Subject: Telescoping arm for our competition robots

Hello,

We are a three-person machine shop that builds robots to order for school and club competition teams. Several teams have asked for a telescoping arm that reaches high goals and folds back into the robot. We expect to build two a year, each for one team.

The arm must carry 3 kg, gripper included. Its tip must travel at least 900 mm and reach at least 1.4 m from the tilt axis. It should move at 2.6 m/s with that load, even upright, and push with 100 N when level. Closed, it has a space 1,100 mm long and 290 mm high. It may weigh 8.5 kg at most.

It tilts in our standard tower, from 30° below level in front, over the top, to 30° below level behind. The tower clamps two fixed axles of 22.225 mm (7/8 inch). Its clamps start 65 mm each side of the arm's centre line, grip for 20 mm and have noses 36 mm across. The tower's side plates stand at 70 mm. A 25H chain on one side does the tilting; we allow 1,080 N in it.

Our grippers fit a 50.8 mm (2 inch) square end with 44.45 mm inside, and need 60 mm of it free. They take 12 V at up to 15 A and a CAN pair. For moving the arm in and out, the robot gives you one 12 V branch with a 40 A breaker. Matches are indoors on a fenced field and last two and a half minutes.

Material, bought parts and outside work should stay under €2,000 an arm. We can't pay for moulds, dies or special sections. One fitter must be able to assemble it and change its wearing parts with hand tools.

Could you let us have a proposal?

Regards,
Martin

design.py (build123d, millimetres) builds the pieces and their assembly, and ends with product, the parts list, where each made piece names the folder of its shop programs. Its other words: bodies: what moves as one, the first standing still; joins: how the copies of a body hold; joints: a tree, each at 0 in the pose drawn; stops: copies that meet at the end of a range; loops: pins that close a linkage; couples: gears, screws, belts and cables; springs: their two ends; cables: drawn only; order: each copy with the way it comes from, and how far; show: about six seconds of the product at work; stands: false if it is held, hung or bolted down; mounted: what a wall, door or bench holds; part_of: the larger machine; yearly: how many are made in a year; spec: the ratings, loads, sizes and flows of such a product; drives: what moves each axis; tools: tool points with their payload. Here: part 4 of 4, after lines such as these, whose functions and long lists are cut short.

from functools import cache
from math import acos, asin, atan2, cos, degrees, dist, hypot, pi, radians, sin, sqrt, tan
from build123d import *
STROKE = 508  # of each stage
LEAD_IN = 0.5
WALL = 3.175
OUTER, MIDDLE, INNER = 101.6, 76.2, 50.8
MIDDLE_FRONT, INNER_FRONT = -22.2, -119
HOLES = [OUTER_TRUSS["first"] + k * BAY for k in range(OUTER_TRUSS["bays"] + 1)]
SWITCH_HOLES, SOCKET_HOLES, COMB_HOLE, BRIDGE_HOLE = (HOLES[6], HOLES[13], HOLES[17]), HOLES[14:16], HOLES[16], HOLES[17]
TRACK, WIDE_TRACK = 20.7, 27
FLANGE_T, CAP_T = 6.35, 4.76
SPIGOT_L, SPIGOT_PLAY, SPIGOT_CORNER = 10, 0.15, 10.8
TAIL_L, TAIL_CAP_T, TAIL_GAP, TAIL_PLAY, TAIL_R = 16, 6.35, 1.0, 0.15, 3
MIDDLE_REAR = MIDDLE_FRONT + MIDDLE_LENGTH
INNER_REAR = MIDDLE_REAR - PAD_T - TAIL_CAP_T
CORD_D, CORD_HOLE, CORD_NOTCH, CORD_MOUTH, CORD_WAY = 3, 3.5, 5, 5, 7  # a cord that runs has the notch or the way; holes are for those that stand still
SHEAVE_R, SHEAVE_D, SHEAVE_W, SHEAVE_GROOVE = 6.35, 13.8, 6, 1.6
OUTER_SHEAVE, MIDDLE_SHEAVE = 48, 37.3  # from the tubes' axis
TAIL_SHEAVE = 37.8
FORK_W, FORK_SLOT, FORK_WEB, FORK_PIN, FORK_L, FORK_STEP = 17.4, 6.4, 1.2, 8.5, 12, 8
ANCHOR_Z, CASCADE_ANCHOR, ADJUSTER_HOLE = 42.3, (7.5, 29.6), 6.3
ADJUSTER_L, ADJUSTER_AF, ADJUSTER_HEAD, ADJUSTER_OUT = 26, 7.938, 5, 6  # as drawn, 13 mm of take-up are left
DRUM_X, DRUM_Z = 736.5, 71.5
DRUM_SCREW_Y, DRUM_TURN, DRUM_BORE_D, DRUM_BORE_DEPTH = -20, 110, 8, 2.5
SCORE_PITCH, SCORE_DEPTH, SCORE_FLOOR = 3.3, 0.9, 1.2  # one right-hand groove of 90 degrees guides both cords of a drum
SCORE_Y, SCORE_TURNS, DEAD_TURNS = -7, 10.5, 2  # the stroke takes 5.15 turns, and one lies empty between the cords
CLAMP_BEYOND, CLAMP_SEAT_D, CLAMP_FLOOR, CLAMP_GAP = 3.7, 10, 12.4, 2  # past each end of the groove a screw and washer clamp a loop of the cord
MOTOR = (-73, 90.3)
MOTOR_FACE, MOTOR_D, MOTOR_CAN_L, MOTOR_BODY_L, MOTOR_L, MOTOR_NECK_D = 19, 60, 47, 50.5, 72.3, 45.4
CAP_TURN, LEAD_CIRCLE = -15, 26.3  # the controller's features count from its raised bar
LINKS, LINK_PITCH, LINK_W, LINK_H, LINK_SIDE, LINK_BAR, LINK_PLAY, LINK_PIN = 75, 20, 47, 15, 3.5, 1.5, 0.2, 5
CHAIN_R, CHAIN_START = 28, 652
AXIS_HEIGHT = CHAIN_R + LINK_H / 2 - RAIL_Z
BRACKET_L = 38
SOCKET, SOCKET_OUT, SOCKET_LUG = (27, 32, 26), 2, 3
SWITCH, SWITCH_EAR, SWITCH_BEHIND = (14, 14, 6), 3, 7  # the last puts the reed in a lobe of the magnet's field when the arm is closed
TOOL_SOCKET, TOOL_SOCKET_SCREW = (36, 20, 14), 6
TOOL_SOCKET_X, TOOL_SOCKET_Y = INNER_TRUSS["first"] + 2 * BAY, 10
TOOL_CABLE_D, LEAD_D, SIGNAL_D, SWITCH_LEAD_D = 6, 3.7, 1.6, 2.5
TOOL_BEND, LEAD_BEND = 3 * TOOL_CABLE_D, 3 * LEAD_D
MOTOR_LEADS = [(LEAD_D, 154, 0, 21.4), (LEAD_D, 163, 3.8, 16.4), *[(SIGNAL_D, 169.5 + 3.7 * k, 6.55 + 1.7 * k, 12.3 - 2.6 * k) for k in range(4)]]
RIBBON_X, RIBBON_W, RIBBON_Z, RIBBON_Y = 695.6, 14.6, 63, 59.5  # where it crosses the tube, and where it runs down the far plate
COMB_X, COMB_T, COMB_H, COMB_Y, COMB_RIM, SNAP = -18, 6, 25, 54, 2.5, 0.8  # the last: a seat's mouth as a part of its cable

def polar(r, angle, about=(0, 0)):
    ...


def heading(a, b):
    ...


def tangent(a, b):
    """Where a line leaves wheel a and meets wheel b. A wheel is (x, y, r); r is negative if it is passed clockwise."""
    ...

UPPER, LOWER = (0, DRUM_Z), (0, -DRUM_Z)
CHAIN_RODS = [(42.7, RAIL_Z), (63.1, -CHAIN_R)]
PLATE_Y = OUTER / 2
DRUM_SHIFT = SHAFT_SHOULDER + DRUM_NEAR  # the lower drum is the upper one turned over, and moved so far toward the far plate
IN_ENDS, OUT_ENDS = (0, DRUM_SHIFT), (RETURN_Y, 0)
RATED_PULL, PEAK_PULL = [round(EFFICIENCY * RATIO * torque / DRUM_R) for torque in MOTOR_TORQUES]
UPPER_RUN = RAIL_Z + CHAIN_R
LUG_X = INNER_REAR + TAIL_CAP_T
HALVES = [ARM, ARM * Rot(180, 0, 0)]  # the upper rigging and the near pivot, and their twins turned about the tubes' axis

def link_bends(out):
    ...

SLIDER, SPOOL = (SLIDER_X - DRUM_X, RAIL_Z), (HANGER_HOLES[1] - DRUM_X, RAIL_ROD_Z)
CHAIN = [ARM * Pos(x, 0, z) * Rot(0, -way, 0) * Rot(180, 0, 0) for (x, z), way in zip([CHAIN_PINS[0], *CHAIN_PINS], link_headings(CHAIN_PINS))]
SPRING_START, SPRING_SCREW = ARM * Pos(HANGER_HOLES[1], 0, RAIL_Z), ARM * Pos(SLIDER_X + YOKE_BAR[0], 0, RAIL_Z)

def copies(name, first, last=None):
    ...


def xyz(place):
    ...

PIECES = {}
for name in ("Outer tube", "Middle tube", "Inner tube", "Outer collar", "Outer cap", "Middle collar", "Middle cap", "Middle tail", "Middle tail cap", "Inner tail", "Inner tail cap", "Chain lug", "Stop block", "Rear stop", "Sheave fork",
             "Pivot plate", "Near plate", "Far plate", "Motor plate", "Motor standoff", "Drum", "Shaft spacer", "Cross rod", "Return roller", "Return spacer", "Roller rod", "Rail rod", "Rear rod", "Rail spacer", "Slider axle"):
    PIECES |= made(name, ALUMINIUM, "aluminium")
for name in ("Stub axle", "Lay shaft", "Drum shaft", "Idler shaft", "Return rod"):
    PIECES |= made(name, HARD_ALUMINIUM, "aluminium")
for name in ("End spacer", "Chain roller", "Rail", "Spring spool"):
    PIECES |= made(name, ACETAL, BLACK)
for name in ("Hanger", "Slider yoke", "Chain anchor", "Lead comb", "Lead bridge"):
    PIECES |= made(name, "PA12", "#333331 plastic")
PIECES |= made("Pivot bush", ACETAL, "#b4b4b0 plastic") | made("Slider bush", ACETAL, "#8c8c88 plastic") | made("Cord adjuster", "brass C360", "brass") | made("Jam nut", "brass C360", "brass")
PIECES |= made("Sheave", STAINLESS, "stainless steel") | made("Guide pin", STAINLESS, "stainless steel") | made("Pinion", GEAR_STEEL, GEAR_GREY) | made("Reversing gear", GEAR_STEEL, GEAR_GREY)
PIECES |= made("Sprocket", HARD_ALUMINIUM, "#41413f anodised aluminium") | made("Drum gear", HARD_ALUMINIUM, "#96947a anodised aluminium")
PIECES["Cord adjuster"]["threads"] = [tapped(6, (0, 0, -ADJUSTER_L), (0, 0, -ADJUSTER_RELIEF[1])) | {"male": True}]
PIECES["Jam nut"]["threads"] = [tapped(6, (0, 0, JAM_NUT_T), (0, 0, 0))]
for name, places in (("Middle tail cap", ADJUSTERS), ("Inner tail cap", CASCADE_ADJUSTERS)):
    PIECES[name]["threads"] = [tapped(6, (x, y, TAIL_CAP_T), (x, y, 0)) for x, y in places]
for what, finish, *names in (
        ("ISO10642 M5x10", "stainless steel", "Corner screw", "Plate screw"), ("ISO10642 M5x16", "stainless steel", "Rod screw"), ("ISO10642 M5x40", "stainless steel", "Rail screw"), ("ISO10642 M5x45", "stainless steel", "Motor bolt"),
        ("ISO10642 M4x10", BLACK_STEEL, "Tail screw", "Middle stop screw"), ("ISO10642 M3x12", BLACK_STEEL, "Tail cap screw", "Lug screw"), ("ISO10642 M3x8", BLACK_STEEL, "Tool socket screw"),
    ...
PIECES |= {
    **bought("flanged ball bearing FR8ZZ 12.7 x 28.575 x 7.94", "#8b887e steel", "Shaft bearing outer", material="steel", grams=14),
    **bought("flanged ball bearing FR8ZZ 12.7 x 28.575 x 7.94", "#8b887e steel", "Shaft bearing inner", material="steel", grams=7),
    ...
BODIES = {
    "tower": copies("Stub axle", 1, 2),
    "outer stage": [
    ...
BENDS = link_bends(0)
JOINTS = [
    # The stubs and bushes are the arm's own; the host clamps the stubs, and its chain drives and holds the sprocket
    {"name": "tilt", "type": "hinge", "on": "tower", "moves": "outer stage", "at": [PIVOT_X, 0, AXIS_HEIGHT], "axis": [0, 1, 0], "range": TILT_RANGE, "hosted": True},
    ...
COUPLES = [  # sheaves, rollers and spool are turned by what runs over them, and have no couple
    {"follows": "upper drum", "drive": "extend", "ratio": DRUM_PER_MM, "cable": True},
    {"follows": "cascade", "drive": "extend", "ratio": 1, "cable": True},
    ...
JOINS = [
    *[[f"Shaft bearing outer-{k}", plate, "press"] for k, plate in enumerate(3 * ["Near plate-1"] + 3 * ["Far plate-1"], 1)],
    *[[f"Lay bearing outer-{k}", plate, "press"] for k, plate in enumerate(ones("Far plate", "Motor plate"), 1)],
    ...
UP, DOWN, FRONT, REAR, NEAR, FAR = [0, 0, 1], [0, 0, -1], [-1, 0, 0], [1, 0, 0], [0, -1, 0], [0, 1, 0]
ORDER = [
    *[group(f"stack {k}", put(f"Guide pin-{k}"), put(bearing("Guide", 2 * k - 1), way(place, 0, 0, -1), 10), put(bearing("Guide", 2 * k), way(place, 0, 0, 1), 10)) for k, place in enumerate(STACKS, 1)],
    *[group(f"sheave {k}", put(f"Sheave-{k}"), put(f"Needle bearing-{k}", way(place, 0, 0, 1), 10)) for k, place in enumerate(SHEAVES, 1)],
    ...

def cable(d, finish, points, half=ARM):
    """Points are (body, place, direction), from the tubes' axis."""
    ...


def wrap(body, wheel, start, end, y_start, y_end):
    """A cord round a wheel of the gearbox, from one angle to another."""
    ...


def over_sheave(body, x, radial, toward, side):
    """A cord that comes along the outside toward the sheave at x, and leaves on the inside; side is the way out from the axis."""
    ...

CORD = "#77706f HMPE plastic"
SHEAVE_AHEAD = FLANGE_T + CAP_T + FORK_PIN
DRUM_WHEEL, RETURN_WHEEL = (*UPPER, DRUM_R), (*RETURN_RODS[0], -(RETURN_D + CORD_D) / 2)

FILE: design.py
OFF_DRUM, ONTO_RETURN = tangent(DRUM_WHEEL, RETURN_WHEEL)
OUT_START, OUT_END = DRUM_TURN - 180, -90 - 360 * DEAD_TURNS
IN_START, IN_END = OUT_START - 360 * SCORE_TURNS, OUT_END - 270 + heading(UPPER, OFF_DRUM)
ADJUSTER_KNOT = TAIL_CAP_T + ADJUSTER_OUT + ADJUSTER_HEAD + 2


def wound(drum, start, end, shift):
    """A cord from its clamp along the drum's groove, to where it leaves."""
    sense, y = 1 if end > start else -1, lambda angle: SCORE_Y + SCORE_PITCH * (OUT_START - angle) / 360 - shift
    clamp = next(wrap(drum, (*UPPER, CLAMP_FLOOR + CORD_D / 2), start, end, y(start), y(end)))
    return [clamp, *wrap("outer stage", DRUM_WHEEL, start + 30 * sense, end, y(start + 30 * sense), y(end))]


def out_cord(drum, shift, anchor):
    return [*wound(drum, OUT_START, OUT_END, shift), *over_sheave("outer stage", -SHEAVE_AHEAD, OUTER_SHEAVE, -1, (0, 1)), *[("middle stage", (MIDDLE_REAR + x, anchor, ANCHOR_Z), REAR) for x in (-TAIL_L, ADJUSTER_KNOT)]]


def in_cord(drum, shift, anchor):
    turns = wound(drum, IN_START, IN_END, shift)
    y = turns[-1][1][1]
    return [*turns, *wrap("outer stage", RETURN_WHEEL, heading(RETURN_WHEEL, ONTO_RETURN), -90, y, y), *[("middle stage", (MIDDLE_REAR + x, anchor, ANCHOR_Z), FRONT) for x in (TAIL_CAP_T, -TAIL_L - 2)]]


def to_adjuster(side):
    return [("inner stage", (INNER_REAR + x, CASCADE_ANCHOR[1], side * CASCADE_ANCHOR[0]), REAR) for x in (-TAIL_L, ADJUSTER_KNOT)]


# One cord a side is the cascade: a knot shut in behind the outer cap holds its middle, and each end has an adjuster on the inner tail, so that they set both tension and timing
CASCADE = [
    *[(body, at, FRONT) for body, at, _ in to_adjuster(1)[::-1]], *[(body, at, [-v for v in toward]) for body, at, toward in over_sheave("middle stage", MIDDLE_FRONT - SHEAVE_AHEAD, MIDDLE_SHEAVE, -1, (1, 0))[::-1]],
    *[("outer stage", (x, MIDDLE_SHEAVE + SHEAVE_R, 0), REAR) for x in (-FLANGE_T - CAP_T, SPIGOT_L)], *over_sheave("middle stage", MIDDLE_REAR + TAIL_CAP_T + FORK_PIN, TAIL_SHEAVE, 1, (1, 0)),
    *[("inner stage", (INNER_REAR + x, MIDDLE_SHEAVE - SHEAVE_R, 0), FRONT) for x in (TAIL_CAP_T, -TAIL_L)],
    ("inner stage", (INNER_REAR - TAIL_L - CASCADE_ANCHOR[0] / 2, CASCADE_ANCHOR[1] + LEAD_IN, -CASCADE_ANCHOR[0] / 2), DOWN), *to_adjuster(-1)]
SOCKET_REAR, SOCKET_FRONT = [(sum(SOCKET_HOLES) + side * SOCKET[0]) / 2 for side in (1, -1)]


def motor_lead(d, angle, lane, height):
    """From the motor's step, under its neck, across the bridge, down the far plate and through the comb to the socket."""
    axis, step, low = DRUM_X + MOTOR[0], MOTOR_FACE - MOTOR_BODY_L, -OUTER / 2 - height
    x, z = polar(LEAD_CIRCLE, angle, (axis, MOTOR[1]))
    bend, front, across = RIBBON_W + LEAD_D / 2 - lane, axis - LEAD_CIRCLE, RIBBON_X + (RIBBON_W - LEAD_D) / 2 - lane - 0.1
    y = step - bend
    return [("outer stage", at, toward) for at, toward in (
        ((x, step, z), NEAR), ((front, y, z - bend), DOWN), ((front, y, RIBBON_Z + LEAD_BEND), DOWN), ((front + LEAD_BEND, y, RIBBON_Z), REAR), ((across - bend, y, RIBBON_Z), REAR), ((across, step, RIBBON_Z), FAR),
        ((across, RIBBON_Y - LEAD_BEND, RIBBON_Z), FAR), ((across, RIBBON_Y, RIBBON_Z - LEAD_BEND), DOWN), ((across, RIBBON_Y, low + bend), DOWN), ((across - bend, RIBBON_Y, low), FRONT),
        ((COMB_HOLE + 8, RIBBON_Y, low), FRONT), ((COMB_HOLE + COMB_X + COMB_T / 2, COMB_Y, low), FRONT), ((SOCKET_REAR, COMB_Y, low), FRONT))]


def switch_lead(x, toward, *way_on):
    start = (x + SWITCH_BEHIND + toward * SWITCH[0], WIDE_TRACK + 2)
    return [("outer stage", (*at, -OUTER / 2 - SWITCH[2] / 2), (toward, 0, 0)) for at in (start, *way_on)]


SWITCH_LEADS = [switch_lead(SWITCH_HOLES[0], 1, (HOLES[9], PLATE_Y + 6), (SOCKET_FRONT, PLATE_Y + 6)), switch_lead(SWITCH_HOLES[1], 1, (SOCKET_FRONT, WIDE_TRACK + 4)),
                switch_lead(SWITCH_HOLES[2], -1, (COMB_HOLE + COMB_X - COMB_T, WIDE_TRACK + 2), (SOCKET_REAR, WIDE_TRACK + 4))]
TOOL_SOCKET_REAR = (INNER_FRONT + TOOL_SOCKET_X + TOOL_SOCKET[0] / 2, -TOOL_SOCKET_Y, WALL - INNER / 2 + TOOL_SOCKET[2] / 2)
CHAIN_CORNER = heading(*CHAIN_RODS) - 90
TOOL_TURN = CHAIN_START + BRACKET_L + 1
TOOL_CABLE = [
    *[("outer stage", (x, 2 * TOOL_BEND, UPPER_RUN), REAR) for x in (SOCKET_REAR, TOOL_TURN)], ("outer stage", (TOOL_TURN + TOOL_BEND, TOOL_BEND, UPPER_RUN), NEAR),
    *[("outer stage", (x, 0, UPPER_RUN), FRONT) for x in (TOOL_TURN, CHAIN_START - LINK_PITCH / 2)], *wrap("slider", (*SLIDER, CHAIN_R), 90, 270, 0, 0),
    *wrap("outer stage", (*CHAIN_RODS[0], CHAIN_R), -90, CHAIN_CORNER, 0, 0), *wrap("outer stage", (*CHAIN_RODS[1], CHAIN_R), CHAIN_CORNER, 90, 0, 0),
    ("middle stage", (MIDDLE_REAR + TAIL_CAP_T, 0, 0), FRONT), ("inner stage", (LUG_X, 0, 0), FRONT), ("inner stage", (INNER_REAR - TAIL_L, 0, 0), FRONT), ("inner stage", (INNER_REAR - 120, *TOOL_SOCKET_REAR[1:]), FRONT), ("inner stage", TOOL_SOCKET_REAR, FRONT)]

# Supply, all from the host robot through the keyed socket. The host's lead is tied to the tube's slots ahead of its plug, and hangs in a loose turn round the far stub for the tilt.
#   12 V, 40 A breaker, limited to 60 A in the controller: red and black 12 AWG leads from the socket's 75 A module, which clips out with the motor, to the motor's own controller, which also reads the rotor's encoder
#   CAN: one yellow and green pair to that controller, and one back for the tool; the host's stop button disables it, and it stops by itself when the signal is lost
#   12 V, 15 A breaker, and CAN: the tool cable, through the cable chain, to the socket in the inner tube
#   5 V, 1 mA: a two-core lead from each reed switch to an input of the host's controller. The last one homes the arm, at a creep and low current;
#     the others slow it 100 mm and 150 mm before the stops, whatever the encoder says; it needs 90 mm from full speed
CABLES = [
    *[cable(CORD_D, CORD, cord(drum, shift, side * y), half) for cord, ends in ((out_cord, OUT_ENDS), (in_cord, IN_ENDS))
      for drum, shift, side, y, half in zip(("upper drum", "lower drum"), (0, DRUM_SHIFT), (1, -1), ends, HALVES)],
    *[cable(CORD_D, CORD, CASCADE, half) for half in HALVES],
    *[cable(lead[0], f"{colour} rubber", motor_lead(*lead)) for lead, colour in zip(MOTOR_LEADS, ["#d82a26", "black", *2 * ["#e6d820", "#48b848"]])],
    *[cable(SWITCH_LEAD_D, "black rubber", lead) for lead in SWITCH_LEADS],
    cable(TOOL_CABLE_D, "black rubber", TOOL_CABLE),
]


def run(start, end, seconds, steps=50):
    moves, before = [], link_bends(start)
    for k in range(1, steps + 1):
        out = start + (end - start) * k / steps
        bends = link_bends(out)
        moves.append({"move": {"extend": out, **{f"link {n + 1}": round(bends[n] - BENDS[n], 3) for n in range(LINKS) if abs(bends[n] - before[n]) > 1e-6}}, "seconds": seconds / steps, "steady": True})
        before = bends
    return moves


product = {
    "name": "Three-stage telescoping arm",
    "yearly": 2,
    "part_of": "competition robot",
    "stands": False,
    "mounted": copies("Stub axle", 1, 2),
    "pieces": PIECES,
    "bodies": BODIES,
    "joins": JOINS,
    "joints": JOINTS,
    "couples": COUPLES,
    "loops": [{"between": [f"link {LINKS}", "inner stage"], "at": xyz(CHAIN[-1]), "axis": [0, -1, 0]}],
    "springs": [{"copy": "Spring tail-1", "from": ["outer stage", xyz(SPRING_START)], "to": ["slider", xyz(SPRING_SCREW)]}],  # the strip is not stretched: it unrolls from its coil
    "cables": CABLES,
    "order": ORDER,
    "stops": [{"joint": "extend", "at": STROKE, "between": ["Stop buffer-1", "Stop block-1"]}, {"joint": "extend", "at": 0, "between": ["Middle tail cap-1", "Stop pad-1"]},
              {"joint": "cascade", "at": STROKE, "between": ["Stop buffer-3", "Stop block-3"]}, {"joint": "cascade", "at": 0, "between": ["Inner tail cap-1", "Stop pad-3"]}],
    # Upright with its payload the arm asks 109 N of the motor. Disabled but live, the controller shorts it and the arm sinks at 0.2 m/s; without supply it runs free.
    "drives": [{"joint": "extend", "by": ["Motor-1", "Motor shaft-1"], "rated": RATED_PULL, "peak": PEAK_PULL, "speed": 1300, "brake": False}],
    "tools": [{"on": "Inner tube-1", "at": [INNER_FRONT, 0, AXIS_HEIGHT], "payload_kg": 3}],
    "spec": {"grams": 7500, "size": [None, None, 260], "volts": 12, "watts": 480,
             "work": [{"drive": "extend", "by": "motor", "out": "cascade", "travel": STROKE, "newtons": 100, "rated": RATED_PULL}],
             "loads": [{"on": "Inner tube-1", "newtons": 30, "way": DOWN, "at": [INNER_FRONT, 0, AXIS_HEIGHT]}]},
    "show": [{"move": {"tilt": 35}, "seconds": 1}, *run(0, STROKE, 2), {"move": {"tilt": 15}, "seconds": 1.1}, *run(STROKE, 0, 2), {"move": {"tilt": 0}, "seconds": 0.5}],
}
